We keep getting asked by small industrial sites for an outdoor oil-immersed power transformer: 2,000 kVA, 10 kV in, 400 V out, 50 Hz, vector group Yd11 so it can run beside their old units. Plan on 200 a year. It has to cost us no more than about €32,000 each to build.

It goes on plinths that already exist, with four M20 anchors on a 1,070 mm square. The bay is 2.3 m wide, 2.75 m long and 2.4 m high, and everything has to fit inside it. The crane gives us one hook and 6.5 t, oil included. The incoming 10 kV conductors end in two 11 mm holes 30 mm apart. The 400 V bars have four 13.5 mm holes, 60 mm across by 40 mm along. The sites are fenced, run from -25 to 40 °C, and have no power to spare for cooling. IEC 60076 applies: 60 K top-oil rise, 28 kV test and 75 kV impulse on the 10 kV side. Full-load losses must stay below 26 kW. The 400 V switchboard is good for 50 kA, and the transformer must survive a dead short at its terminals for 2 s.

An electrician standing on the ground must be able to trim the ratio by ±2.5% and ±5% with the power off, and padlock the setting. If the cooling surface springs a leak, the crew must be able to change the leaking part without draining the tank. The site's protection wants volt-free contacts for gas from an internal fault, overpressure, low oil and high temperature, all in one locked IP54 box that can be reached from the ground.

## Design

**What sets the size**

2,000 kVA is 115.5 A at 10 kV and 2,887 A at 400 V. The 10 kV side is in star. The 400 V side is in delta, so each of its coils carries 1,667 A. The hard cases are a short at the 400 V terminals, gas pressure from an internal fault, and about 23 kW of heat to lose without a fan.

I take a three-limb stacked core of grain-oriented steel. With 24 turns on the 400 V side there are 16.7 V a turn. The six-step limb has 448 cm² of net steel, so the flux density is 16.7 / (4.44 × 50 × 0.0448) = 1.68 T.

The inner winding is copper foil, 480 x 1, at 3.5 A/mm². The outer one is 13 x 2.6 copper strip in discs, at 3.4 A/mm² on the middle tap. The lengths and sections give about 19.5 kW in the copper. With stray and core losses I estimate 23 kW in all.

The gap between the windings sets the fault current. It is 12 mm, and a third of the two winding depths (34 and 42.5) adds 25.5. The reactance is 314 × 4π×10⁻⁷ × 24² × π × 0.356 × 0.0375 / 0.5 = 0.019 Ω. At 1,667 A that is 32 V of 400, or 8%. The fault current is then 2,887 / 0.08 = 36 kA, which the 50 kA board can take from this unit alone. I build the coils for 41 kA. My estimate there is 80 MPa of bending and 45 MPa of hoop stress in strip of 170 MPa proof stress.

**Trimming the ratio**

Taps at one end of the coil would leave 36 of 364 turns dead there. That moves the coil's magnetic middle by about 23 mm and adds axial thrust in a short. So I split each 10 kV coil at mid-height and bring six tails from the break to six studs. A silvered copper shoe bridges two neighbouring studs and joins the halves. That gives five positions 36° apart: 328, 337, 346, 355 or 364 turns.

One laminate shaft works all three phases from a handwheel on the front wall, 730 mm up. Three shoes at 100 N, with friction of 0.3 at 46 mm radius, need about 4 N m. With the shaft's thrust collars and seals I expect 6 N m, or 77 N at the wheel's rim. A sprung pin locks the wheel, and a padlock passes through it only when a tap is home. The coupling behind the wall slips off endways, so the core can be lifted out once the drive is withdrawn.

**Losing 23 kW inside the bay**

A sealed tank with corrugated walls would be simpler, but its fins can't be changed without draining it. I use eight bolted radiators, each behind two butterfly valves whose necks are welded to the tank.

The wall ports are 860 apart. With plain radiators of that height I would need 15 panels in each for enough surface, and the unit would be 2,430 wide, over the 2.3 m limit. Instead the upper header rises in a gooseneck, so nine of the eleven panels are 1,210 between centres. Eight radiators then give a little over 100 m², or about 230 W/m².

Four radiators a side at 550 centres are longer than the active part. A tank long enough to carry them all would be 1,800, with about 270 litres more oil. To save that cost I keep the tank at 1,500 and hang the corner radiators on box ducts, which hold about 30 litres in all.

**Room for the oil to swell**

1,500 litres of oil swell by about 130 litres between a cold stop and a hot summer's load. The conservator drum holds π/4 × 0.45² × 0.98 = 0.156 m³. Its floor is at 1,563, above the tops of the 10 kV porcelains at 1,548, so they stay full. It stands beyond the front wall, where it is clear of the crane's slings. The pipe to it rises 2°, so fault gas runs through a gas relay on the way.

**Tank and lifting**

The relief valve opens at 0.55 bar, and the oil's head brings that to about 0.67 bar at the tank's foot. The side and rear walls are 8 thick, with bays of at most 390 between stiffeners and corners. Taken as a long clamped strip, that is 0.067 × 390² / (2 × 8²) = 80 MPa. The front wall is 10 thick, because it carries the cabinet and its stiffener is only 32 deep. The stiffeners themselves, and the 1 bar that a full vacuum would put on the walls at filling, have still to be worked out.

Four lugs lift the filled unit. If two opposite ones took all 6.5 t with slings 30° from upright, each would see 3.75 t. I size them for 4.75 t shackles.

The three 400 V bushings stand in one stainless plate let into the steel cover. A steel ring round a single phase would heat at 2,887 A. Flexible copper links below keep the bars' movement off the porcelain.

**Making 200 a year**

The cost aim rules out castings of our own. Tank, cover, flanges and brackets are cut from plate, folded where needed, and welded. Pipes and headers are sawn from tube. The exception is the radiator panel: 176 halves a unit is 35,200 a year, which pays for press tools. Most gaskets are cut on steel-rule dies, and a few, such as the large ones on cover and drum, from sheet without a tool. Porcelain is turned before firing. The tap drive's housing is milled from aluminium, and pressboard rings are routed. Valves, gas relay, relief valve, level gauge, thermometer, breather and all the rail-mounted devices are bought.

**Order of assembly**

1. Weld, leak-test and paint the tank, cover, radiators, drum and cabinet.
2. Stack the lower yoke and limbs, lower the coils over them, and wedge them.
3. Close the top yoke and press each coil with four screws.
4. Fit the tap changer and bars, hang everything under the cover, dry it under vacuum, and tighten the pressing screws again.
5. Lower it onto the floor's pins, bolt the rim and push in the tap drive.
6. Fit the relay, conservator and radiators, then the cabinet, its cables and the sheet over its terminals.
7. Fill under vacuum, bleed and test.

**Check against the brief**

- Bay: met in size without the terminals' mesh guard, at 2,070 x 2,470 x 2,145 over the outermost caps, flanges, rods and pipes. The vent pipe's flange is 1,378 in front of the tank's middle, and half the bay is 1,375: the buyer has to say where the plinths stand in it, and if that is midway, the vent must move in. The fit with the guard is still to be checked.
- Plinth: met, with 24 mm holes on 1,070 x 1,070.
- Mass: the pieces and the oil add up to about 5.9 t, under the 6.5 t allowed, but without the guard; to be weighed with it. Slings from the four lugs meet at one hook.
- Conductors: met. The terminals have the holes asked for.
- Ratio: met. Whole turns put every tap within 0.35% of its nominal ratio. It is set from the ground and takes a padlock.
- Yd11: the bars join the 400 V coils for it; the ratio test has to confirm it. Running beside the old units isn't shown: load divides by impedance, so the buyer has to give theirs, and if it is far from 8% the gap between the windings must change.
- Outdoors at -25 to 40 °C: the conservator has room for the oil's swelling; cold starts are to be tested.
- Losses below 26 kW: estimated at 23 kW, to be measured.
- 60 K top-oil rise with no power: nothing in the cooling is driven; the rise needs a heat run.
- 28 kV and 75 kV: to be tested.
- Short circuit: 36 kA by calculation, inside the board's 50 kA for this unit alone. Old units in parallel may add only 14 kA; if their data show more, they mustn't feed one busbar with it. The 2 s withstand is to be tested.
- Leaks: met in layout, as each radiator comes off behind two shut valves. How tightly their discs close is to be tested.
- Contacts: met. Gas and temperature each have alarm and trip, overpressure has a trip, and low oil an alarm.
- Box: it locks and is reached from the ground; IP54 is to be tested.
- €32,000: not costed; parts and labour, the guard's too, must be priced before release. The short tank, plate work and bought fittings serve it.

I accept some weak spots, but not the one that could give a shock. The terminals are bare and rely on the site's fence. That doesn't protect an electrician inside it, as they end only 1.7 m above the plinths: before release, an earthed mesh guard that opens only with a tool must enclose them and any bare conductor within reach. That need is missed: the model doesn't have the guard, and its air clearances, its fit in the bay and between the slings, its mass and its cost have to be worked out. The oil breathes through silica gel that has to be looked after. The alarm wires stay live when the cabinet's breaker is off, so those from the terminals to the plug are orange. The mains terminals ahead of the breaker stay live too. Colour stops no shock, so an insulating laminate sheet is screwed on over the whole terminal strip, 10.5 in front of the faces with the clamps' screws, where no finger fits. It is marked to come off only with the transformer off and both plugs pulled, which cuts every feed. Lifting the cover means first draining the oil to below the tap drive, then withdrawing the drive.

design.py (build123d, millimetres) builds the pieces and their assembly, and ends with product, the parts list, where each made piece names the folder of its shop programs. Its other words: bodies: what moves as one, the first standing still; joins: how the copies of a body hold; joints: a tree, each at 0 in the pose drawn; stops: copies that meet at the end of a range; couples: gears, screws, belts and cables; springs: their two ends; order: each copy with the way it comes from, and how far; show: about six seconds of the product at work; yearly: how many are made in a year; spec: the ratings, loads, sizes and flows of such a product; tools: tool points with their payload; unit: two parts of one bought reducer or screw; harnesses: wires and cables with their ends, holds and runs, cut to length; fills: oil, gas, sand, potting or vacuum in a vessel, not drawn; tolerances: datums, sizes and fits that matter, by piece. Part 1 of 7:

FILE: design.py
"""Three-phase oil-immersed power transformer: 2000 kVA, 10 kV +-2 x 2.5% to 400 V, Yd11, ONAN."""

from math import acos, asin, atan, cos, degrees, radians, sin, sqrt, tan

from build123d import *
from build123d.topology import SkipClean


RIGHT, LEFT, BACK, FRONT, UP, DOWN = (1, 0, 0), (-1, 0, 0), (0, 1, 0), (0, -1, 0), (0, 0, 1), (0, 0, -1)
BOTH = (-1, 1)
ON_Z = (Align.CENTER, Align.CENTER, Align.MIN)
UNDER_Z = (Align.CENTER, Align.CENTER, Align.MAX)

# ---- Ratings
KVA, HV_VOLTS, LV_VOLTS, HZ = 2000, 10000, 400, 50
RELIEF_BAR, HV_PULL, LV_PULL = 0.55, 500, 1575  # the terminals' cantilever loads in N, to IEC 60137
HV_AMPS, LV_COIL_AMPS = round(1000 * KVA / HV_VOLTS / sqrt(3), 1), round(1000 * KVA / LV_VOLTS / 3)

# ---- Standard sizes
HEX = {5: (8, 3.5, 4.7), 6: (10, 4, 5.2), 8: (13, 5.3, 6.8), 10: (16, 6.4, 8.4), 12: (18, 7.5, 10.8), 14: (21, 8.8, 12.8), 16: (24, 10, 14.8), 20: (30, 12.5, 18)}  # flats, head, nut
FLANGED_HEAD = {10: (22, 1.5, 9.2), 12: (26, 1.8, 12.1)}  # EN 1665: flange, its thickness, head
WASHERS = {8: (18, 2), 10: (23, 2.5), 12: (29, 3)}  # DIN 6796: outside, thickness
PLUGS = {12: (12, 17, 3, 13, 6), 42: (16, 49, 5, 30, 12)}  # DIN 910: thread length, collar, its thickness, flats, head
CLEAR = {4: 4.5, 5: 5.5, 6: 6.6, 8: 9, 10: 11, 12: 14, 16: 18, 20: 22}
PITCH, FINE_PITCH = {5: 0.8, 6: 1, 8: 1.25, 10: 1.5, 12: 1.75, 16: 2, 20: 2.5}, 1.5
DN80, DN65, DN50, DN25, DN15 = 88.9, 76.1, 60.3, 33.7, 21.3
PIPE_WALL, VENT_WALL = 3.2, 2.6
GASKET_T, GASKET_GAP = 5, 4  # free and squeezed
SQUEEZE = (GASKET_T - GASKET_GAP) / 2
FLANGE_T, TAPPED_FLANGE_T = 10, 12
NOZZLE_FLANGE, RELIEF_FLANGE = (134, 106, 4), (150, 125, 6)  # outside, bolt circle, M10 bolts
SMALL_FLANGE = (110, 85, 4)
SEAL_WELD = 10  # a hole behind a pad is this much wider than its bore, for a weld that keeps the oil from the pad's tapped holes
PIPE_STOP, RELAY_STOP, NOZZLE_STOP, RELIEF_STOP, STOP_PLAY = (41, 27), (62, 50), (78, 68), (92, 80), 1  # outside and bore of the gaskets' stop rings

# ---- Tank
TANK_W, TANK_L, WALL_T = 800, 1500, 8
FRONT_WALL_T = 10  # it carries the cabinet, and its stiffener is shallow
BASE_GAUGE, BASE_L, BASE_W, BASE_H, BASE_T, ANCHOR_D = 1070, 1170, 120, 95, 8, 24
HAUL_D, HAUL_Z = 36, 58  # haulage holes
FLOOR_T, FLOOR_LIP = 15, 12
FLOOR_LEDGE = 70  # at the sides and the rear, where it closes the feet of the stiffeners
FLOOR_Z = BASE_H + FLOOR_T
RIM_Z, RIM_W, RIM_T = 1265, 60, 12
WALL_H = RIM_Z - FLOOR_Z
SIDE_X, END_Y = TANK_W / 2, TANK_L / 2
DUCT_W, DUCT_H, DUCT_L, DUCT_T, DUCT_R, DUCT_CAP = 120, 180, 210, 6, 8, (124, 210)
DUCT_X = SIDE_X - DUCT_W / 2
DUCT_WINDOW = (84, 156)
GUSSET_L, GUSSET_H, GUSSET_T = 185, 95, 8
RIM_GUSSET_X, RIM_GUSSET = -70, (55, 80, 55)  # reach, outer and inner height
FRONT_STIFF_W, FRONT_STIFF_D, FRONT_STIFF_T, FRONT_STIFF_L, FRONT_STIFF_TOP = 120, 32, 4, 980, 1165
FRONT_STIFF_Z = FRONT_STIFF_TOP - FRONT_STIFF_L / 2
STIFF_W, STIFF_D, STIFF_L, STIFF_YS, REAR_STIFF_X = 100, 60, WALL_H - RIM_T, (-490, 0, 490), -48  # each astride a cover bolt
STIFF_HORN, STIFF_COPE, STIFF_Z, STIFF_CAP_T = 36, 50, FLOOR_Z + STIFF_L / 2, 4  # depth and length of the legs where the back is cut away at the head
LUG_W, LUG_H, LUG_T, LUG_HOLE = 110, 80, 20, 36  # for shackles of 4.75 t, and sling legs within 30 degrees of upright
LUG_EYE, LUG_Z, LUG_GAP, LUG_SNIPE = (510, 1290), 1070, 10, 12  # the tank's lugs: eye, foot, room beside the cover, corner left for the rim's weld
COVER_LUG_X, COVER_LUG_Y = -65, 500  # on the line over the active part's centre of gravity, between the rows of bushings
EARTH_D, EARTH_L, EARTH_X, EARTH_Z = 40, 25, 200, 480
COVER_BOND_Y, COVER_BOND_Z = 720, 1190  # the pads of the cable that earths the cover: on the cover and on the rear wall
DRAIN_X, DRAIN_Z, DRAIN_L = -180, 140, 120
DRAIN_FLANGE, DRAIN_FLANGE_T, BALL_VALVE_L = (115, 85, 4), 14, 125  # EN 1092-1 DN25 PN16 with M12 bolts, length to EN 558 series 27

# ---- Cover
COVER_T, COVER_GAP, STOP_W = 14, 6, 10
COVER_GASKET_T, COVER_GASKET_W, COVER_GASKET_IN = 8, 22, 6  # it begins on the walls' edges, and spreads as far as its stops
COVER_Z = RIM_Z + COVER_GAP
TOP_Z = COVER_Z + COVER_T
BOLT_X, BOLT_Y, END_PITCH, SIDE_PITCH = 432, 784, 96, 98
END_BOLTS = range(-BOLT_X + END_PITCH, BOLT_X, END_PITCH)
SIDE_BOLTS = range(-BOLT_Y, BOLT_Y + 1, SIDE_PITCH)
RIM_HOLES = [(x, s * BOLT_Y) for s in BOTH for x in END_BOLTS] + [(s * BOLT_X, y) for s in BOTH for y in SIDE_BOLTS]
COVER_STOP_W, END_STOP_L, SIDE_STOP_L = 25, 830, 1600
POCKET_AT, POCKET_D, POCKET_UP, POCKET_DOWN, BULB_D = (330, -300), 36, 30, 130, 14
POCKET_BORE, POCKET_THREAD = (16, 150), (20, 18)  # diameter, depth
CONDUIT_W, CONDUIT_T, CONDUIT_R, CONDUIT_AT, CONDUIT_LEGS = 20, 2, 60, (280, -80), (330, 385, 330)  # forward, left, forward
GROMMET_HEAD, GROMMET_L, INSTRUMENT_CABLE = 4, 12, 7

# ---- Radiators: EN 50216-6 elements and flanges
RAD_YS = (-825, -275, 275, 825)
LOW_Z, NECK_CENTRES, TOP_CENTRES = 235, 860, 1210
PORT_ZS = (LOW_Z, LOW_Z + NECK_CENTRES)
PORT = (150, 80, 160, 16)  # square, bore, bolt circle, thread
PORT_D = PORT[1]
VALVE_NECK_L, VALVE_T, RAD_FLANGE_T = 22, 28, 15
VALVE_NECK_D, VALVE_STUD_L = 108, 35
RAD_X = SIDE_X + VALVE_NECK_L + VALVE_T
PANEL_W, PANEL_T, PANEL_PITCH, PANEL_FIRST, SHORT_PANELS, LONG_PANELS = 520, 1, 45, 95, 2, 9
PANEL_XS = [PANEL_FIRST + k * PANEL_PITCH for k in range(SHORT_PANELS + LONG_PANELS)]
SHORT_XS, LONG_XS = PANEL_XS[:SHORT_PANELS], PANEL_XS[SHORT_PANELS:]
PANEL_APEX, PANEL_SHOULDER = 2, 40  # below the header's centre
PANEL_SEAM, PANEL_DEPTH, PANEL_DRAFT = 10, 4.5, 65
SWELL_R, SWELL_TOP_R, SWELL_H = 88, 66, 4
FLUTES, FLUTE_PITCH, FLUTE_W, FLUTE_END = 6, 75, 24, 92
CREASE_W, CREASE_DEPTH = 10, 1.5
HEADER_END, NECK_END, RISER_X = 580, 165, 115
HEADER_SLOT = (60, 12)
CAP_D, CAP_T = 108, 5
BRACE_D, BRACE_OVER, BRACE_INSET = 12, 5, 46
BRACE_NOTCH = (2.2, 6.3)  # wide, deep
BRACE_ZS = (BRACE_INSET, NECK_CENTRES / 2, NECK_CENTRES - BRACE_INSET)
TOP_BRACE_Z = TOP_CENTRES - BRACE_INSET
VENT_PLUG_X, DRAIN_PLUG_X, BOSS_D, BOSS_L, BOSS_IN = 275, 470, 24, 24, 6
RAD_EYE_X, RAD_EYE_Z, RAD_EYE_W, RAD_EYE_T, RAD_EYE_HOLE, RAD_EYE_R = 305, 84, 80, 8, 30, 28  # over the radiator's centre of gravity
TIE_X, TIE_LUG_W, TIE_LUG_T, TIE_LUG_H, TIE_HOLE_Z = 536, 60, 6, 105, 82
TIE_L, TIE_H, TIE_W, TIE_T = 1720, 45, 28, 4

# ---- Conservator
DRUM_Y, DRUM_Z, DRUM_D, DRUM_L, DRUM_T = -1010, 1788, 456, 980, 3
DRUM_R = DRUM_D / 2
END_T, RING_D, RING_CIRCLE, RING_BOLTS = 6, 504, 480, 16
DRUM_STOP = (DRUM_D - STOP_PLAY, DRUM_D - STOP_PLAY - 2 * STOP_W)
LID_X = DRUM_L / 2 + GASKET_GAP
LEG_X, LEG_OUT, LEG_W, LEG_D, LEG_T = 243, 162, 80, 50, 5
LEG_HOLE_ZS, LEG_HOLE_D = (1390, 1430, 1510), 10
LEG_DRAIN_X, LEG_DRAIN_Z = 15, 14  # a hole at the foot, moved clear of the bend
SADDLE_W, SADDLE_T, SADDLE_ANGLE = 130, 4, 56
ARM_W, ARM_H, ARM_T, ARM_FRONT, ARM_L = 90, 56, 6, -1180, 520
ARM_X = LEG_X + LEG_W / 2 + 1 + ARM_T
SOLE_T, SOLE_BOLT = 6, 95
SOLE_Z = TOP_Z + ARM_T
LEG_Z = SOLE_Z + SOLE_T
EYE_ROD, EYE_R, EYE_LEG = 8, 20, 22
EYE_LEAN = degrees(atan(EYE_R / (DRUM_R + EYE_LEG)))
NOZZLE_Z, NOZZLE_L = 2002, 34
NOZZLE_TOP = NOZZLE_Z + NOZZLE_L + FLANGE_T
VENT_Y, VENT_TOP, VENT_END, VENT_R, VENT_SET_BACK = -1323, 2134, 1610, 50, 2
VENT_LEGS = (VENT_TOP - NOZZLE_TOP - GASKET_GAP - VENT_SET_BACK, DRUM_Y - VENT_Y, VENT_TOP - VENT_END - VENT_SET_BACK)  # up, out, down
STAY_W, STAY_T, STAY_DROP, U_BOLT_Z, U_BOLT_R, U_BOLT_L = 56, 4, 48, 1760, DN15 / 2 + 3, 40
BREATHER_X, BREATHER_Z, BREATHER_PIPE_L = -415, 1458, 530
SLUDGE_X, SLUDGE_D, SLUDGE_L = 405, 34, 36
FILLER_X, FILLER_LEAN, FILLER_D, FILLER_L, FILLER_THREAD, FILLER_PITCH = 360, 30, 56, 40, 42, 2  # behind the crown
FILLER_WAY = (0, sin(radians(FILLER_LEAN)), cos(radians(FILLER_LEAN)))
GAUGE_DROP, GAUGE_FLANGE, GAUGE_BORE, GAUGE_SEAT_T = 160, (160, 130, 4), 70, 15
GAUGE_D, GAUGE_L, GAUGE_HEAD, GAUGE_NECK, DIAL_D, DIAL_DEPTH = 140, 86, 32, 104, 112, 12
GAUGE_X, GAUGE_Z = LID_X + END_T + GAUGE_SEAT_T + GASKET_GAP, DRUM_Z - GAUGE_DROP
POINTER_ANGLE = 105  # from upright, at half level
FLOAT_PIVOT, FLOAT_ARM, FLOAT_D, FLOAT_RISE, FLOAT_SWING, POINTER_RATIO = 60, 390, 60, 24, 27, 5

# ---- Relay line and relief valve
RELAY_X, RELAY_Z, RELAY_L, RELAY_H = 0, 1418, 185, 150
RELAY_PORT, RELAY_FLANGE_T = (125, 50, 125, 12), 12  # DN50
RELAY_RISE = 2  # degrees, toward the conservator, so that gas runs to the relay
ELBOW_R, DROP_R, DROP_FALL, DROP_RUN = 76, 140, 165, 170
DRUM_PORTS = ((RELAY_X, DN50), (BREATHER_X, DN25), (SLUDGE_X, SLUDGE_D))
DROP_REACH = RELAY_L / 2 + VALVE_T + RELAY_FLANGE_T + DROP_RUN  # along the line, from the relay's middle to the bend at each end
GAS_REACH = RELAY_L / 2 + GASKET_GAP + RELAY_FLANGE_T + ELBOW_R
RELAY_Y, DROP_Z = DRUM_Y + DROP_REACH * cos(radians(RELAY_RISE)), RELAY_Z + DROP_REACH * sin(radians(RELAY_RISE)) + DROP_FALL
GAS_PIPE_L = (RELAY_Z - TOP_Z) / cos(radians(RELAY_RISE)) - GAS_REACH * tan(radians(RELAY_RISE)) - ELBOW_R
GAS_PIPE_Y = RELAY_Y + GAS_REACH / cos(radians(RELAY_RISE)) - (RELAY_Z - TOP_Z) * tan(radians(RELAY_RISE))
HOOD_W, HOOD_H, HOOD_T, HOOD_SCREW, HOOD_SLOPE = 126, 74, 1.5, 30, 22
RELIEF_AT, RELIEF_PIPE_L, RELIEF_H, RELIEF_SEAT, RELIEF_LIFT = (325, 100), 226, 105, 25, 14
BLEED_Z = RELIEF_PIPE_L - 26  # a plug lets the air out of the standpipe on filling
RELIEF_DIP, WELD_PLAY = 25, 0.4  # the standpipe ends below the cover, so that gas passes it on its way to the relay
RELIEF_Z = TOP_Z + RELIEF_PIPE_L + TAPPED_FLANGE_T + GASKET_GAP

# ---- Core
CORE_X, LIMB_PITCH, WINDOW_H, CORE_SHEET_T, JOINT_GAP = -80, 480, 580, 0.27, 0.6
PACKETS = ((240, 83), (220, 126), (200, 156), (175, 184), (140, 211), (100, 232))  # sheet width, stack depth
STEP_LAPS = (-8, -4, 0, 4, 8)
BAND_W, BAND_T, BAND_ZS = 40, 1, (-200, 0, 200)
YOKE_BAND_YS = ((-200, 200), (-280, 200))  # lower and upper yoke
YOKE_H, CORE_DEPTH = PACKETS[0][0], PACKETS[-1][1]
LIMB_YS = (-LIMB_PITCH, 0, LIMB_PITCH)
FOOT_L, FOOT_W, FOOT_T, FOOT_Y, FOOT_PAD_T = 500, 100, 20, 330, 5
PIN_OUT, PIN_D, PIN_L, PIN_HOLE, PIN_SINK = 218, 20, 35, 22, 36
LOW_YOKE_Z = FLOOR_Z + FOOT_T + FOOT_PAD_T + YOKE_H / 2
LIMB_L = WINDOW_H + YOKE_H
TOP_YOKE_Z = LOW_YOKE_Z + LIMB_L
CORE_Z = LOW_YOKE_Z + LIMB_L / 2
CLAMP_L, CLAMP_H, CLAMP_W, CLAMP_T, LINER_T, LINER_L = 1430, 200, 75, 12, 3, 1200
CLAMP_IN = CORE_DEPTH / 2 + LINER_T
CLAMP_RISE = CORE_Z - FLOOR_Z - FOOT_T - CLAMP_H / 2
CLAMP_ZS = (CORE_Z - CLAMP_RISE, CORE_Z + CLAMP_RISE)
CLAMP_TOP = CLAMP_ZS[1] + CLAMP_H / 2
CLAMP_SPAN = 2 * CLAMP_RISE - CLAMP_H
ROD_OUT, TIE_ROD_YS, CROSS_ROD_Y, HANGER_Y = 160, (-690, -240, 240, 690), 640, 540
BRIDGE_L, BRIDGE_W, BRIDGE_T, BRIDGE_BOLT = 380, 100, 12, 42
HANGER_PLAY = 5  # each way: the feet find the floor and the cover its stops, whatever the tank's depth
HANGER_BOSS_D, HANGER_BOSS_L = 40, COVER_Z - CLAMP_TOP - BRIDGE_T - HANGER_PLAY
STRAP_Y, STRAP_W, STRAP_T, STRAP_DROP, STRAP_STUD_Y = 150, 30, 1, 140, 190

# ---- Windings
LV_TURNS, LV_FOIL, HV_TURNS, HV_STRIP = 24, (480, 1), 364, (13, 2.6)  # 1.68 T and 7.8% impedance; HV on the highest tap, 346 on the middle one
DISCS, DISC_H, DISC_GAP, TAP_BREAK, END_GAP = 14, 13.5, 3, 10, 24  # discs in each half of an HV coil; the taps lie at the break between the halves
DISC_PITCH = DISC_H + DISC_GAP
HALF_H = DISCS * DISC_PITCH - DISC_GAP
HALF_ZS = (END_GAP, END_GAP + HALF_H + TAP_BREAK)
COIL_H = 2 * (END_GAP + HALF_H) + TAP_BREAK  # each coil is dried, pressed and packed to this height before it goes on its limb
COIL_Z = CORE_Z - COIL_H / 2
TUBE_H, EDGE_H = COIL_H - 4, (COIL_H - LV_FOIL[0]) / 2  # cylinders and strips end short of the upper ring, which presses the conductors
SUPPORT_ROD_D, TUBE_T, STRIP_W, STRIP_T = 14, 3, 10, 4
WEDGE_W, COIL_PLAY, TIP_MITRE = 60, 3, 60  # a coil goes over its banded limb with this play all round, and is then wedged
COLUMNS, KEY_SPACER = 8, (30, 1, 50)  # a spacer's width, and its ends from the main cylinder
DOVETAIL, DOVETAIL_H, DOVETAIL_CROWN, DOVETAIL_PLAY = (12, 18), 5, 0.5, 0.2  # width at the cylinder and under the discs
MAT_STRIPS, MAT_PAPER, MAT_GAP = 24, 0.3, 40  # strips in a full turn, backing, degrees left out where the start lead or the foil crosses
CORE_FLAT = CORE_DEPTH / 2 + BAND_T + COIL_PLAY
CORE_TUBE_R = CORE_DEPTH / 2 + BAND_T + SUPPORT_ROD_D
EDGE_ROD_D = CORE_TUBE_R - BAND_T - YOKE_H / 2
LV_R, LV_DUCT_R, LV_OUT = CORE_TUBE_R + TUBE_T + STRIP_T, 153, 172
START_R, FINISH_ANGLE = CORE_FLAT + TUBE_T, -22.5  # the start lead lies under the first turn, on the cylinder's flat; the finish lead on the last turn, in a nose
MAIN_TUBE_R = LV_OUT + STRIP_T
HV_R, HV_OUT = MAIN_TUBE_R + TUBE_T + DOVETAIL_H, 226.5
CROSSOVER, TAIL_R = (3, 20), HV_OUT + 15
# Tails in the order of their studs: half (-1 lower, 1 upper), tap discs of 9 turns that they leave out, angle. Neighbours bridged give 328, 337, 346, 355 and 364 turns.
TAILS = ((1, 2, 4), (-1, 2, 9), (1, 1, 14), (-1, 1, 31), (1, 0, 37), (-1, 0, 43))
TAIL_ZS = (DISC_H / 2, DISC_H + DISC_GAP / 2, DISC_PITCH + DISC_H / 2)  # from the break: the first disc's outer turn, the inner crossover, the second disc's outer turn
END_RING_D, END_RING_T, LEAD_ROOM, OIL_GROOVE_W, OIL_GROOVE_H = 484, 30, 8, 20, 8
BARRIER_W, BARRIER_T = 280, 3
BLOCK_L, BLOCK_W, BLOCK_H, BLOCK_Y, PRESS_BAR_L = 70, 50, 25, 145, 270
PRESS_BAR_H, UPPER_BAR_L = (CLAMP_SPAN - COIL_H) / 2 - END_RING_T, 2 * BLOCK_Y + BLOCK_W
PRESS_SCREW, PRESS_KEY, THRUST_PAD = (16, 80), 8, (32, 15, 5.5)  # DIN 6332 and its hexagon socket; DIN 6311: across, high, floor under the screw's point
CLEAT_L, CLEAT_W, CLEAT_H, LEAD_BEND = 150, 40, 30, 42
CLEAT_REACH = HV_OUT + LEAD_BEND - ROD_OUT
LEAD_HOLE, BARREL_D, BARREL_BORE, BARREL_L = 12, 12, 8.2, 20  # for paper-covered cable of 35 mm2, which crepe paper packs tight in the cleats; its barrel to DIN 46235

# ---- LV bars
BAR_T, LEAD_W, LEAD_BEND_R, LEAD_EDGE_R, LEAD_COVER_T = 10, 60, 12, 3, 2
NOSE_RISE = BAR_T + LEAD_COVER_T
BAR_W, BAR_Z, BAR_END, BAR_HOLE, BAR_PITCH = 80, 981, 35, 13.5, 40  # they lie flat on the leads
LINK_T, LINK_STEP, NUT_PLATE_W, NUT_PLATE_T = 12, (60, 68), 70, 12
BAR_CLEAT_YS, BAR_CLEAT_T, BAR_CLEAT_RIM, BAR_CLEAT_PLAY, BAR_CLEAT_R = (-200, 280), 30, 20, 0.4, 5

# ---- LV bushings: EN 50386, 1 kV 3150 A
LV_X, LV_YS, LV_HOLE, LV_STEM, LV_PITCH = 165, (-215, 0, 215), 90, 48, 3
LV_PLATE, LV_PLATE_T = (170, 620), 20
LV_SEAT_Z = COVER_Z + LV_PLATE_T + GASKET_GAP
LV_BODY_H, LV_BODY_D, LV_FOOT_D, LV_SPIGOT_D, LV_SHEDS = 165, 104, 126, 86, ((65, 150), (120, 150))
LV_RING_D, LV_RING_H, CUSHION_T, LV_COLLAR_T, OIL_NOTCH = 116, 36, 2, 12, (44, 8)
LV_COLLAR_Z = COVER_Z - 2 * CUSHION_T - LV_RING_H
PALM_W, PALM_T, PALM_L = 80, 20, 95  # bar end 80
PALM_Z = LV_COLLAR_Z - LV_COLLAR_T - PALM_L + BAR_PITCH
LINK_REACH = (LIMB_PITCH - LV_YS[-1]) / 2
SHORT_REACH, LONG_REACH = LV_X - CORE_X, LV_X + LINK_REACH - CORE_X  # from the limbs to the short delta bars, under the bushings, and to the long one
LV_CAP_D, LV_CAP_H, LV_CAP_SPIGOT, LV_NUT = 105, 16, 4, (75, 24)
LV_SEAL, LV_CAP_SEAL = (104, LV_SPIGOT_D), (64, LV_STEM - 1)  # outside and bore
LV_STOP, LV_CAP_STOP = (LV_FOOT_D, 44), (96, 24)  # outside, and radius of the window's corners
DISC_SPRING = (100, 51, 6, 7)  # outside, bore, thickness, height at 36 kN (8.2 when free)
LV_CAP_Z = LV_SEAT_Z + LV_BODY_H + GASKET_GAP
FLAG_Z, FLAG_H, FLAG_W, FLAG_T, FLAG_BARREL, FLAG_GRIP = 1520, 155, 120, 20, (96, 64, 60), 48  # bar end 120
FLAG_RELIEF, LV_THREAD_L, SLIT_W, SLIT_SAW_D = (LV_STEM + 0.5, 6), 88, 3, 100
SLIT_SAW_AT, JAW_SAW_AT, JAW_H = (61, 22), (30, 45), FLAG_GRIP + FLAG_RELIEF[1] - SLIT_W  # the saw's middle for the slit along the thread (x, z), and for those over the jaws (x, y)
LV_STEM_L = FLAG_Z + FLAG_GRIP - LV_COLLAR_Z
PINCH_BOLTS = ((36, 14), (36, 38))

# ---- HV bushings: EN 50180, 24 kV 250 A, taken for their creepage
HV_X, HV_YS, HV_HOLE, HV_CIRCLE, HV_PAD_D, HV_PAD_T = -225, (-370, 0, 370), 74, 123, 150, 15
HV_SEAT_Z = TOP_Z + HV_PAD_T + GASKET_GAP
HV_TAIL_D, HV_TAIL_L, HV_COLLAR_D, HV_COLLAR_H, HV_BORE = 70, 54, 106, 22, 22
HV_BODY_H, HV_BODY_D, HV_SHEDS = 244, 80, ((104, 160), (134, 190), (164, 160), (194, 190))  # height and diameter of each shed
HV_CLAMP_T, HV_CAP_D, HV_CAP_H = 12, 85, 33
HV_CLAMP_BORE, HV_CLAMP_LAP, HV_CLAMP_DRAIN = HV_BODY_D + 6, 14, 2  # each tongue reaches so far past its stud, and leaves a gap for the rain
HV_CLAMP_HOLES = [polar(HV_CIRCLE / 2, angle) for angle in (-90, 0, 90)]
HV_CUSHION_T, HV_CUSHION_GAP = 3, 2.6  # free, and squeezed by four nuts at 8 N m (16 kN)
HV_CLAMP_Z = HV_SEAT_Z + HV_COLLAR_H + HV_CUSHION_GAP
HV_CAP_Z = HV_SEAT_Z + HV_BODY_H + GASKET_GAP
BLEED_GAP, THIN_NUT_H = 3, 6  # the stem's nut can be slackened so far under the terminal's lock nut
HV_FLAG_Z = HV_CAP_Z + HV_CAP_H + HEX[12][2] + BLEED_GAP + THIN_NUT_H
HV_FLAG_H, HV_FLAG_W, HV_FLAG_T, HV_FLAG_GRIP, HV_FLAG_BARREL = 85, 30, 10, 14, (24, 25)
HV_FLAG_HOLES = (HV_FLAG_H - 45, HV_FLAG_H - 15)  # bar end 30
HV_STEM, HV_THREAD_L, SOCKET_THREAD_L, SOCKET_D, SOCKET_H, SOCKET_FLAT = 12, 50, 32, 48, 18, 20
KEY_D, KEY_W, KEY_H, KEY_SLOT, HV_NECK = 28, 18, 10.5, (19.5, 8), (14, 10)  # the socket's key and its slot; bore and length of the porcelain's neck under the seal
HV_DISC_SPRING, SOCKET_CUSHION_D = (56, 28.5, 2, 2.4), 62  # outside, bore, thickness, height at 4 kN (3.6 when free), which the stem's nut gives at 10 N m
HV_SEAL, HV_STOP, HV_CAP_SEAL = (87, HV_TAIL_D), (HV_CIRCLE - 10 - STOP_PLAY, 94), (30, HV_STEM - 0.5)  # outside and bore
HV_CAP_STOP = (72, 9)  # outside, and radius of the window's corners
SOCKET_Z = HV_SEAT_Z - HV_TAIL_L - CUSHION_T - HV_DISC_SPRING[-1] - SOCKET_H / 2
HV_STEM_Z = SOCKET_Z - SOCKET_H / 2 + 1
HV_STEM_L = round(HV_FLAG_Z + HV_FLAG_GRIP - HV_STEM_Z)

# ---- Holes in the flanges of the yoke clamps: flange (-1 toward the coils), place along it, diameter
TIE_ROD_HOLES = [(-1, y, CLEAR[16]) for y in TIE_ROD_YS]
LOWER_CLAMP_HOLES = TIE_ROD_HOLES + [(1, s * FOOT_Y, CLEAR[16]) for s in BOTH]
PRESS_HOLES = [(-1, y + s * BLOCK_Y, PRESS_SCREW[0]) for y in LIMB_YS for s in BOTH]
UPPER_CLAMP_HOLES = TIE_ROD_HOLES + PRESS_HOLES + [(1, s * y, d) for s in BOTH for y, d in ((HANGER_Y, CLEAR[20]), (HANGER_Y - BRIDGE_BOLT, 16))]
LV_SIDE_HOLES = UPPER_CLAMP_HOLES + [(-1, y, 10) for y in BAR_CLEAT_YS]
HV_SIDE_HOLES = UPPER_CLAMP_HOLES + [(1, -y, 10) for y in (*HV_YS, STRAP_Y)]

# ---- Tap changer
TAP_X, TAP_Z, TAP_STEP, TAPS = 280, 730, 36, (-2, -1, 0, 1, 2)
TAP_RANGE = TAP_STEP * TAPS[-1]
TAP_PAD, TAP_PAD_T, TAP_PAD_DROP, TAP_HOLE = (200, 270), 20, 45, 40
DRIVE_BASE, DRIVE_BASE_T, DRIVE_DROP, DRIVE_D, DRIVE_L = (160, 190), 25, 20, 136, 70
DRIVE_BOLTS = [(a * 66, b * 80 - DRIVE_DROP) for a in BOTH for b in BOTH]
DRIVE_Y = -END_Y - TAP_PAD_T - GASKET_GAP
SHAFT_D, SHAFT_PLAY, O_RING_ZS, HEAD_L, STUB_L, STUB_SLOT = 20, 0.06, (20, 45), 8, 20, (7, 6.2)
COUPLING_D, COUPLING_BORE, COUPLING_L, COUPLING_GAP, COUPLING_SLOT, FUNNEL = 34, 21, 110, 2, (6.2, 28), 5  # it tilts 3 degrees on each shaft, for 4.5 of offset
COUPLING_Y, COUPLING_PIN = DRIVE_Y + HEAD_L + COUPLING_GAP, (STUB_L - COUPLING_GAP) / 2
NOSE_TIP, NOSE_LAND, NOSE_NECK, FERRULE_L, FERRULE_DEPTH, ENGAGED = (10, 8), 12, (16, 20), 35, 30, 18
FERRULE_END = NOSE_LAND / 2 + NOSE_NECK[1] + FERRULE_L  # from the driving pin
WHEEL_D, WHEEL_RIM, WHEEL_HUB, WHEEL_WEB, WHEEL_L, WHEEL_PIN_Z = 155, 12, 40, (28, 38), 50, 14
WHEEL_Y = DRIVE_Y - DRIVE_L - 0.3
TICK_R, TICK, TICK_PITCH = 58, (6, 3, 0.6), 8  # the outermost dash of a tick, a dash, and their pitch
POINTER_W, POINTER_T, POINTER_OUT = 15, 5, DRIVE_BASE[0] / 2 + 2
INDEX_R, INDEX_D, INDEX_IN, INDEX_LIFT, SLEEVE_D, SLEEVE_L, SLEEVE_GAP, SLEEVE_FLOOR = 55, 8, 8, 10, 18, 46, 2, 5
INDEX_COLLAR, KNOB_D, KNOB_L, KNOB_GRIP = 17, 38, 20, 10
PADLOCK_HOLE, PADLOCK_Z, DRIVE_STOP, DRIVE_STOP_R = 8, 10, (120, 150), 25
CROSS_PIN_D, CROSS_PIN_L, STOP_PIN_D, STOP_PIN_L, STOP_PIN_IN = 6, 35, 8, 26, 18  # ISO 8750 and 8742, in drilled holes
PIN_TIGHT = 0.04  # a coiled or grooved pin is 0.2 to 0.6 over its size when free, and is drawn as the hole closes it
STOP_ANGLE = TAP_RANGE + 2 * degrees(asin((SLEEVE_D + STOP_PIN_D) / 4 / INDEX_R))
DECK_OFFSET = 70  # from the middle of its coil
DECK_YS = [y - DECK_OFFSET for y in LIMB_YS]
DECK_R, DECK_W, DECK_T, DECK_FOOT_Z, DECK_BOLT, DECK_BRACKET_T = 72, 100, 15, 270, 28, 12
CONTACT_R, CONTACT_D, CONTACT_T, CONTACT_L, CONTACT_THREAD = 48, 22, 6, 50, 14
CONTACTS = [polar(CONTACT_R, 180 + k * TAP_STEP) for k in range(len(TAILS))]
TAP_CLEAT_X, TENON_DROP, TENON_W, TENON_R, TAP_BEND, LEAD_OVER = -30, 135, 30, 6, 36, 28
CLEATED = {k: (DECK_OFFSET + polar(TAIL_R + TAP_BEND, angle)[1], z if z < -SHAFT_D else LEAD_OVER) for k, ((x, z), (_, _, angle)) in enumerate(zip(CONTACTS, TAILS)) if x > 0}  # the long leads: behind the deck's face, above the shaft
STAR_D, STAR_L, STAR_Z = 12, 1080, COIL_Z + END_GAP + DISC_H / 2
SHOE, SHOE_POCKET, ROTOR_ARM_Z, ROTOR_ARM_W, ROTOR_ARM_T = (40, 16, 10), 6, 12, 52, 28
SHOE_R = CONTACT_R * cos(radians(TAP_STEP / 2))
PEG_D, PEG_L, OVERRUN, GLUE_PLAY = 12, 40, 4, 0.1  # the arm meets a peg so many degrees past an end tap
PEGS = [polar(CONTACT_R, s * (TAP_RANGE + OVERRUN + degrees(asin((ROTOR_ARM_W + PEG_D) / 2 / CONTACT_R))) - 90) for s in BOTH]
SHOE_SPRING, INDEX_SPRING = (1.8, 12, 5, 23, 18), (0.9, 10.5, 6, 30, SLEEVE_L - SLEEVE_FLOOR - INDEX_COLLAR)  # wire, outside, coils, free, fitted: 100 N and 7 N
DRIVING_PIN_Y = COUPLING_Y + COUPLING_L - ENGAGED
ROTOR_Y, ROTOR_L, COLLAR_L = DRIVING_PIN_Y + FERRULE_END - FERRULE_DEPTH, 1100, 20
COLLAR_YS = [y + DECK_T for y in DECK_YS]  # one behind each deck, so that the shaft takes its contact spring's force
ROTOR_PIN_YS = [ROTOR_Y + FERRULE_DEPTH / 2, *(y - ROTOR_ARM_Z - ROTOR_ARM_T / 2 for y in DECK_YS), *(y + COLLAR_L / 2 for y in COLLAR_YS)]

# ---- Cabinet and instruments on the front wall
CAB_X, CAB_BACK, CAB_Z, CAB_W, CAB_D, CAB_H = -60, -926, 375, 400, 179, 485
CAB_FRONT = CAB_BACK - CAB_D
SHEET_T, CAB_RETURN, CAB_LIP = 1.5, 20, 37
DOOR_H, DOOR_D, DOOR_FRAME_W, DOOR_FRAME_T, DOOR_SWING = 468, 17, 15, 4, 120
DOOR_Y, DOOR_Z = CAB_FRONT - GASKET_GAP - DOOR_D, CAB_Z + DOOR_H / 2
HINGE_D, HINGE_L, KNUCKLE_L, HINGE_PLAY, HINGE_OUT, HINGE_ZS = 14, 30, 15, 0.4, 8, (435, 755)
HINGE_PIN_D, HINGE_PIN_L = 6, HINGE_L + 2 * KNUCKLE_L
HINGE_AT = (CAB_X - CAB_W / 2 - HINGE_OUT, CAB_FRONT - GASKET_GAP + HINGE_OUT)
LOCK_OUT, LOCK_Z, LOCK_PLATE = 110, 626, (24, 84)
CAM_L, CAM_W, CAM_T, CAM_BEVEL, CAM_RAMP = 86, 30, 6, 20, 4
DOUBLER_W, DOUBLER_T, DOOR_SEAL_T, DOOR_SEAL_IN = 120, 3, 6, 5
CAM_DEPTH = DOOR_D + GASKET_GAP + SHEET_T
LOUVRE, LOUVRES, LOUVRE_PITCH, LOUVRE_Z, LOUVRE_OUT = (72, 14, 6), 5, 24, 462, 98
ROOF_W, ROOF_L, ROOF_FRONT, ROOF_EAVE, ROOF_RIDGE = 478, 262, -1157, 24, 64
ROOF_Z = CAB_Z + CAB_H
BRACKET_ZS, BRACKET_W, BRACKET_T, BRACKET_D, CAB_BOLT_X = (425, 822), 50, 6, 150, 165
SPACER_D, SPACER_L = 30, -END_Y - BRACKET_D - CAB_BACK
BOARD, BOARD_T, BOARD_Z, BOARD_SCREWS, STANDOFF_D, STANDOFF_L = (340, 270), 5, 660, (310, 240), 14, 13
BOARD_Y = CAB_BACK - SHEET_T - STANDOFF_L - BOARD_T
RAIL_ZS, RAIL_L, RAIL_H, RAIL_SCREW = (600, 730), 280, 7.5, 125  # EN 60715 35 x 7.5
CONTACT_NETS = (("RELIEF COM", "RELIEF TRIP"), ("GAS COM", "GAS ALARM", "GAS TRIP"), ("LEVEL COM", "LEVEL ALARM"), ("TEMP COM", "TEMP ALARM", "TEMP TRIP"))
STRIP_NETS = [*(net for nets in CONTACT_NETS for net in (*nets, "PE")), "PE", "L", "N", "PE"]  # the terminals from the left: each cable has an earth terminal of its own
TERMINAL_W, TERMINAL_X, WIRE_OUT, WIRE_IN = 8, -105, 12, 6
TERMINAL_H, BREAKER_H, THERMOSTAT_H, HEATER_H, POLE_OUT = 44, 88, 60, 80, 8
BREAKER_X, THERMOSTAT_X, HEATER_X = 23, -17, 110  # the 230 V wires keep to the right of the contacts' wires, and the thermostat out of the heater's warm air
HEATER_BOX = (28, 15, 24)  # its terminal box, at the cool lower end
WIRE_DUCT, WIRE_DUCT_T, WIRE_DUCT_X, WIRE_DUCT_SCREW = (160, 25, 40), 1.5, -41, 60
STRIP_COVER, STRIP_COVER_T, STRIP_COVER_SCREWS, STRIP_COVER_X = (178, 80), 3, (162, 64), TERMINAL_X + (len(STRIP_NETS) - 1) * TERMINAL_W / 2
STRIP_STANDOFF = (8, 50, 8)  # flats, length, stud
GLAND_XS, GLAND_Z, GLAND_THREAD, GLAND_HOLE = (-110, -75, -40, -5), 480, 16, 16.3  # each under its cable's terminals
GLAND_X = sum(GLAND_XS) / len(GLAND_XS)
INLET_AT, SIGNAL_AT, CONNECTOR_HOLE, CONNECTOR_IN = (50, -50), (-136, -50), 20.3, 14  # their wires leave the cabinet's bolts free for a socket
INLET_PINS, SIGNAL_PINS = (12, 3), (15, 12)  # circle, poles
FILTER, FILTER_Z = (90, 130, 8), LOUVRE_Z + (LOUVRES - 1) * LOUVRE_PITCH / 2
RATING, RATING_AT, RATING_SCREWS, RATING_STRAP = (240, 145), (130, 952), (220, 125), (175, 44, 30)
THERMO_PLATE, THERMO_PLATE_AT, THERMO_X, THERMO_D, THERMO_L = (135, 40, 190), (98, 1128), 158, 110, 50
THERMO_Z, SPARE_HOLES = 1136, ((18, 1162), (44, 1102))
STRAP_GAUGE = 5

CLIP_H, CLIP_W, CLIP_PITCH, CLIP_STUD, DOOR_WIRE = 6, 12, 8, 13, 4.8  # P-clips: a cable's middle over the steel, band, lanes, from the last lane to the stud; the smallest bore
CABLE_BEND, WIRE_BEND, HV_BEND, CAPILLARY_BEND = 30, 12, 30, 50  # radii of the centre lines
BOND_BEND = {6: 18, 16: 24, 50: 40}  # by the bond's section
DRIP_LOOP, DOOR_LOOP = 35, 90  # how far the cables dip below their glands, and the door's bond below its clip
WALL_CLIP_X, WALL_CLIP_ZS, THERMO_CLIP_AT = -162, (1130, 845, 560), (-42, 1182)  # down the front wall beside its stiffener; over the stiffener's head
EDGE_CLIP_AT, GAUGE_CLIP_AT, CAPILLARY_CLIP_AT = (-97, -800), (15, -735), (385, -470)  # on the cover
DRUM_CLIP_AT, RIM_CLIP_X = (108, -140), 312  # on the conservator's cover behind the gauge; on the rim's edge
GAUGE_TURN = ((0, -127, 67), (-60, -127, 41), (-88, -35, 38), (-55, 60, 33), (45, 60, 28))  # corners of the cable's turn round the gauge, from the middle of its flange
GAUGE_SAG = ((516, -878, 1565), (455, -900, 1520), (345, -868, 1580))  # and of its way under the drum's ring
CAPILLARY_BOW, CAPILLARY_ARCH = ((330, -800, 1425), (330, -715, 1505), (345, -600, 1490)), (350, -375, 1380)  # corners: over the cover's edge; down to the probe
GLAND_PLATE, GLAND_GRIP, SHEATH_IN = (140, 34, 6), 12, 18  # from a gland's shoulder out to its seal, and in to the end of the cable's sheath
UNIT_GLAND = (15, 20)  # an instrument's own gland: across, long
RELAY_GLAND, RELIEF_GLAND = (44, 180, 68), (48, 240, 19)  # radius, angle and height of its foot
THERMO_GLAND, CAPILLARY_GLAND = ((THERMO_D / 2, angle, 32) for angle in (0, 35))
GAUGE_GLAND = (GAUGE_D / 2 - 8, -90, GAUGE_L - GAUGE_HEAD / 2 - 3)
PLATE_TIES, TIE_SLOT, TIE_WEB = ((-155, 615), (-136, 550), (58, 550)), (10, 5), 8  # pairs of slots in the mounting plate
STUD_COLLAR, STUD_L = (14, 2), 12  # the collar's face is masked from the paint
LINE_LUG_T = 3  # the palm of a line lead's lug, DIN 46235 for 35 mm2 and M8
BOND_AT, TANK_BOND_AT = (32, 440), (-140, 520)  # on the cabinet's back, inside and outside
CEILING_BOND_AT, CEILING_CLIP_Z, DOOR_BOND_AT, DOOR_CLIP_Z = (-100, -110), 830, (-155, 800), 750

# ---- Fasteners: thread, length; plain washers are left out
TIE_ROD_L, HANGER_L, HV_STUD_L, PAN_SCREW_L = 730, 110, 70, 10
FLANGE_GRIP = 2 * FLANGE_T + GASKET_GAP
BOLTS = {
    "Earth bolt": (12, 20), "Pipe bolt": (10, 35), "Cover bolt": (12, 50), "Relay valve bolt": (12, 25), "Relay bolt": (12, 40), "Nozzle bolt": (10, 35), "Tie bolt": (12, 25),
    "Drum bolt": (8, 30), "Sole bolt": (16, 35), "Gauge bolt": (10, 25), "Foot bolt": (16, 30), "Strap bolt": (10, 16),
    "Line bolt": (10, 30), "Flag bolt": (10, 80), "Drive bolt": (10, 45), "Cabinet bolt": (8, 45),
    "Drain bolt": (12, 30), "Relief bolt": (10, 25), "Bridge bolt": (16, 30), "Cross rod": (20, 290),
}
FLANGE_BOLTS = {"Cleat bolt": (10, 40), "Deck bolt": (12, 30)}
SPRUNG_BOLTS = {"Lead bolt": (12, 35), "Link bolt": (12, 40), "Palm bolt": (12, 50), "Lug bolt": (8, 16)}
RODS = {"Tie rod": (16, TIE_ROD_L), "Hanger rod": (20, HANGER_L), "HV stud": (10, HV_STUD_L)}
NUTS = {
    "Pipe nut": 10, "Thermometer nut": 10, "Cover nut": 12, "Relay nut": 12, "Nozzle nut": 10, "Tie nut": 12, "Sole nut": 16, "U bolt nut": 6, "Cross rod nut": 20,
    "Tie rod nut": 16, "Press nut": 16, "Hanger nut": 20, "Line nut": 10, "Cabinet nut": 8, "Earth nut": 6, "Port nut": 16,
}
SPRUNG_NUTS = {"HV clamp nut": 10, "Flag nut": 10}
UNDER_OIL = ("Foot bolt", "Strap bolt", "Bridge bolt", "Cross rod", "Tie rod", "Hanger rod", "Cross rod nut", "Tie rod nut", "Hanger nut", "Press nut")


# ================================================================ Features that many pieces share


def holes(points, d):
    """Round holes in the sketch being drawn."""
    with Locations(*points):
        Circle(d / 2, mode=Mode.SUBTRACT)


def polar(r, angle):
    return r * cos(radians(angle)), r * sin(radians(angle))


def bolt_circle(d, count):
    """Points on a circle, astride the centre lines."""
    return [polar(d / 2, 360 * (k + 0.5) / count) for k in range(count)]

def row(count, pitch):
    """Places along a line, about its middle."""
    return [(k - (count - 1) / 2) * pitch for k in range(count)]


def corners(w, h, x=0, y=0):
    return [(x + a * w / 2, y + b * h / 2) for a in BOTH for b in BOTH]


def outline(*points, mode=Mode.ADD):
    """A polygon in the sketch being drawn, always facing up."""
    turn = sum(a[0] * b[1] - a[1] * b[0] for a, b in zip(points, points[1:] + points[:1]))
    Polygon(*(points if turn > 0 else points[::-1]), align=None, mode=mode)


def sector(r, start, end, z=0):
    with BuildSketch(Plane.XY.offset(z)) as s:
        with BuildLine():
            arc = CenterArc((0, 0), r, start, end - start)
            Polyline(arc @ 1, (0, 0), arc @ 0)
        make_face()
    return s.sketch


def folded(points, t, r, plane=Plane.XY):
    """Section of a bent sheet: thickness t lies to the left of the points, r is the inside radius."""
    line = [Vector(p) for p in points]
    ways = [(b - a).normalized() for a, b in zip(line, line[1:])]
    lefts = [Vector(-w.Y, w.X) for w in ways]
    other = [p + (a + b) * (t / (1 + a.dot(b))) for p, a, b in zip(line, lefts[:1] + lefts, lefts + lefts[-1:])]
    with BuildSketch(plane) as s:
        outline(*[(p.X, p.Y) for p in line + other[::-1]])
        for k in range(1, len(line) - 1):
            inner, outer = (other[k], line[k]) if ways[k - 1].cross(ways[k]).Z > 0 else (line[k], other[k])
            fillet(s.vertices().sort_by_distance(inner)[0], r)
            fillet(s.vertices().sort_by_distance(outer)[0], r + t)
    return s.sketch


def channel(w, h, t, plane=Plane.XY):
    """Section of a channel with its back on the x axis."""
    with BuildSketch(plane) as s:
        outline((-w / 2, 0), (w / 2, 0), (w / 2, h), (w / 2 - t, h), (w / 2 - t, t), (t - w / 2, t), (t - w / 2, h), (-w / 2, h))
    return s.sketch


def turn_profile(*points, mode=Mode.ADD):
    """Revolves (radius, z) points about z in the part being built."""
    with BuildSketch(Plane.XZ, mode=Mode.PRIVATE) as s:
        outline(*points)
    revolve(s.sketch, Axis.Z, mode=mode)


def drill(points, d, depth, way=UP, mode=Mode.SUBTRACT):
    """Holes from the points along way, in the part being built."""
    with Locations(*[Plane(p, z_dir=way).location for p in points]):
        Cylinder(d / 2, depth, align=ON_Z, mode=mode)


def tapped(points, d, depth, way=UP, pitch=None):
    """Blind threads, with their core holes three pitches deeper."""
    pitch = pitch or PITCH[d]
    drill(points, d, depth, way)
    drill(points, round(d - pitch, 1), depth + 3 * pitch, way)


def boss(points, d, length, way=UP):
    drill(points, d, length, way, Mode.ADD)


def block(x, y, z, mode=Mode.ADD):
    """A box between the limits x, y and z, in the part being built."""
    with Locations((sum(x) / 2, sum(y) / 2, sum(z) / 2)):
        Box(x[1] - x[0], y[1] - y[0], z[1] - z[0], mode=mode)


def ring(d, bore, t):
    with BuildPart() as p:
        with BuildSketch():
            Circle(d / 2)
            if bore:
                holes([(0, 0)], bore)
        extrude(amount=t)
    return p.part


def pipe(d, length):
    return ring(d, d - 2 * PIPE_WALL, length)


def round_flange(size, bore, t=FLANGE_T, hole=CLEAR[10]):
    d, circle, count = size
    with BuildPart() as p:
        with BuildSketch():
            Circle(d / 2)
            holes(bolt_circle(circle, count), hole)
            if bore:
                holes([(0, 0)], bore)
        extrude(amount=t)
    return p.part


def square_flange(size, t, tapped=False):
    side, bore, circle, thread = size
    with BuildPart() as p:
        with BuildSketch():
            RectangleRounded(side, side, 14)
            holes([(0, 0)], bore)
            holes(bolt_circle(circle, 4), thread if tapped else CLEAR[thread])
        extrude(amount=t)
    return p.part


def stop_ring(size):
    """Lies beside a gasket; the flanges close on it when the gasket is squeezed by a fifth."""
    return ring(*size, GASKET_GAP)


def flange_gasket(size, stop, hole=CLEAR[10]):
    return round_flange(size, stop[0] + STOP_PLAY, GASKET_T, hole)


def u_bracket(span, depth, width, t, hole_points=(), hole_d=0):
    """A bent U that stands on its legs: span along y, width along x."""
    with BuildPart() as p:
        extrude(folded([(span / 2, 0), (span / 2, depth), (-span / 2, depth), (-span / 2, 0)], t, 1.5 * t, Plane.YZ), width / 2, both=True)
        if hole_points:
            drill([(x, y, depth) for x, y in hole_points], hole_d, t, DOWN)
    return p.part


def on(x, y, z, up=UP, along=None):
    """A place whose z points along up; on a wall its y points to the sky unless along gives its x."""
    return Plane((x, y, z), along or (RIGHT if up[2] else (-up[1], up[0], 0)), up).location


# ================================================================ Tank


def make_base_channel():
    with BuildPart() as p:
        extrude(folded([(-BASE_W / 2, BASE_H), (-BASE_W / 2, 0), (BASE_W / 2, 0), (BASE_W / 2, BASE_H)], BASE_T, 1.5 * BASE_T, Plane.YZ), BASE_L / 2, both=True)
        drill([(s * BASE_GAUGE / 2, 0, 0) for s in BOTH], ANCHOR_D, BASE_T)
        drill([(s * BASE_GAUGE / 2, -BASE_W / 2, HAUL_Z) for s in BOTH], HAUL_D, BASE_W, BACK)
    return p.part


def make_tank_floor():
    with BuildPart() as p:
        with BuildSketch():
            with Locations((0, (FLOOR_LEDGE - FLOOR_LIP) / 2)):
                RectangleRounded(TANK_W + 2 * FLOOR_LEDGE, TANK_L + FLOOR_LIP + FLOOR_LEDGE, 10)
        extrude(amount=FLOOR_T)
    return p.part


def make_side_wall():
    with BuildPart() as p:
        with BuildSketch():
            Rectangle(TANK_L, WALL_H, align=(Align.CENTER, Align.MIN))
            holes([(y, z - FLOOR_Z) for y in RAD_YS[1:-1] for z in PORT_ZS], PORT_D + SEAL_WELD)
        extrude(amount=WALL_T)
    return p.part


def end_wall(t, hole_at, hole_d):
    with BuildPart() as p:
        with BuildSketch():
            Rectangle(TANK_W - 2 * WALL_T, WALL_H, align=(Align.CENTER, Align.MIN))
            with Locations(*[(s * DUCT_X, z - FLOOR_Z) for s in BOTH for z in PORT_ZS]):
                RectangleRounded(*DUCT_WINDOW, 15, mode=Mode.SUBTRACT)
            holes([hole_at], hole_d)
        extrude(amount=t)
    return p.part


def make_front_wall():
    return end_wall(FRONT_WALL_T, (TAP_X, TAP_Z - FLOOR_Z), TAP_HOLE + SEAL_WELD)


def make_rear_wall():
    return end_wall(WALL_T, (-DRAIN_X, DRAIN_Z - FLOOR_Z), 27)


def make_side_rim():
    with BuildPart() as p:
        with BuildSketch():
            Rectangle(RIM_W, TANK_L + 2 * RIM_W, align=(Align.MIN, Align.CENTER))
            holes([(BOLT_X - SIDE_X, y) for y in SIDE_BOLTS], CLEAR[12])
        extrude(amount=RIM_T)
    return p.part


def make_end_rim():
    with BuildPart() as p:
        with BuildSketch():
            Rectangle(TANK_W, RIM_W, align=(Align.CENTER, Align.MIN))
            holes([(x, BOLT_Y - END_Y) for x in END_BOLTS], CLEAR[12])
        extrude(amount=RIM_T)
    return p.part


def gasket_stop(length, bolts):
    """The cover's bolts pass through it, and close on it when the gasket is squeezed by a quarter."""
    with BuildPart() as p:
        Box(length, COVER_STOP_W, COVER_GAP, align=ON_Z)
        drill([(x, 0, 0) for x in bolts], CLEAR[12], COVER_GAP)
    return p.part


def make_end_gasket_stop():
    return gasket_stop(END_STOP_L, END_BOLTS)


def make_side_gasket_stop():
    return gasket_stop(SIDE_STOP_L, SIDE_BOLTS)


def make_oil_duct():
    """Box duct that carries a corner radiator beyond the end of the tank."""
    with BuildPart() as p:
        with BuildSketch():
            RectangleRounded(DUCT_W, DUCT_H, DUCT_R)
            RectangleRounded(DUCT_W - 2 * DUCT_T, DUCT_H - 2 * DUCT_T, DUCT_R - DUCT_T, mode=Mode.SUBTRACT)
        extrude(amount=DUCT_L)
        drill([(DUCT_W / 2, 0, RAD_YS[-1] - END_Y)], PORT_D + SEAL_WELD, DUCT_T, LEFT)
    return p.part


def make_duct_cap():
    with BuildPart() as p:
        with BuildSketch():
            RectangleRounded(*DUCT_CAP, 3)
        extrude(amount=DUCT_T)
    return p.part


def make_duct_gusset():
    with BuildPart() as p:
        with BuildSketch():
            outline((8, 0), (GUSSET_L, 0), (GUSSET_L, 5), (5, GUSSET_H), (0, GUSSET_H), (0, 8))
        extrude(amount=GUSSET_T / 2, both=True)
    return p.part


def make_rim_gusset():
    reach, outer, inner = RIM_GUSSET
    with BuildPart() as p:
        with BuildSketch():
            outline((0, 0), (reach, 0), (reach - 15, outer), (0, inner))
        extrude(amount=GUSSET_T / 2, both=True)
    return p.part


def make_wall_stiffener():
    """Its legs run from floor to rim; its back stops short, to let a spanner to the cover's nut. Unbroken welds to wall, floor and cap seal its inside."""
    whole = u_bracket(STIFF_W, STIFF_D, STIFF_L, WALL_T)
    with BuildPart() as p:
        add(whole)
        with Locations((STIFF_L / 2, 0, STIFF_HORN)):
            Box(2 * STIFF_COPE, 2 * STIFF_W, STIFF_D, align=ON_Z, mode=Mode.SUBTRACT)
    return p.part


def stiffener_cap(span, depth, t):
    """Fills the end of a stiffener that is folded from plate of thickness t; the wall lies along x."""
    with BuildPart() as p:
        with BuildSketch() as s:
            Rectangle(span - 2 * t, depth - t, align=(Align.CENTER, Align.MIN))
            fillet(s.vertices().group_by(Axis.Y)[-1], 1.5 * t)
        extrude(amount=-STIFF_CAP_T)
    return p.part


def make_stiffener_cap():
    return stiffener_cap(STIFF_W, STIFF_D, WALL_T)


def make_lifting_lug():
    """Lifts the filled transformer. It is welded all round to wall, rim and a stiffener's leg, and its eye stands above the cover's edge."""
    (x, z), r = LUG_EYE, LUG_H / 2
    out, up, rim, neck = x - SIDE_X, z - LUG_Z, RIM_Z - RIM_T - LUG_Z, RIM_W + LUG_GAP
    with BuildPart() as p:
        with BuildSketch() as s:
            outline((0, 0), (STIFF_HORN, 0), (out + r, rim - r), (out + r, up + r), (neck, up + r), (neck, rim), (LUG_SNIPE, rim), (0, rim - LUG_SNIPE))
            fillet(s.vertices().group_by(Axis.Y)[-1], LUG_HOLE)
            fillet(s.vertices().sort_by_distance((neck, rim))[0], LUG_GAP)
            holes([(out, up)], LUG_HOLE)
        extrude(amount=LUG_T / 2, both=True)
    return p.part


def make_locating_pin():
    with BuildPart() as p:
        turn_profile((0, 0), (PIN_D / 2, 0), (PIN_D / 2, FOOT_T), (PIN_D / 4, PIN_L), (0, PIN_L))
    return p.part


def make_earth_pad():
    return ring(EARTH_D, 12, EARTH_L)


def make_drain_pipe():
    return pipe(DN25, DRAIN_L)


def make_drain_flange():
    return round_flange(DRAIN_FLANGE, 27, DRAIN_FLANGE_T, CLEAR[12])


def make_drain_blank():
    return round_flange(DRAIN_FLANGE, 0, DRAIN_FLANGE_T, CLEAR[12])


def make_drain_gasket():
    return flange_gasket(DRAIN_FLANGE, PIPE_STOP, CLEAR[12])


def make_pipe_flange():
    return round_flange(SMALL_FLANGE, 27)


def make_blank_flange():
    return round_flange(SMALL_FLANGE, 0)


def make_pipe_gasket():
    return flange_gasket(SMALL_FLANGE, PIPE_STOP)


def make_pipe_stop_ring():
    return stop_ring(PIPE_STOP)
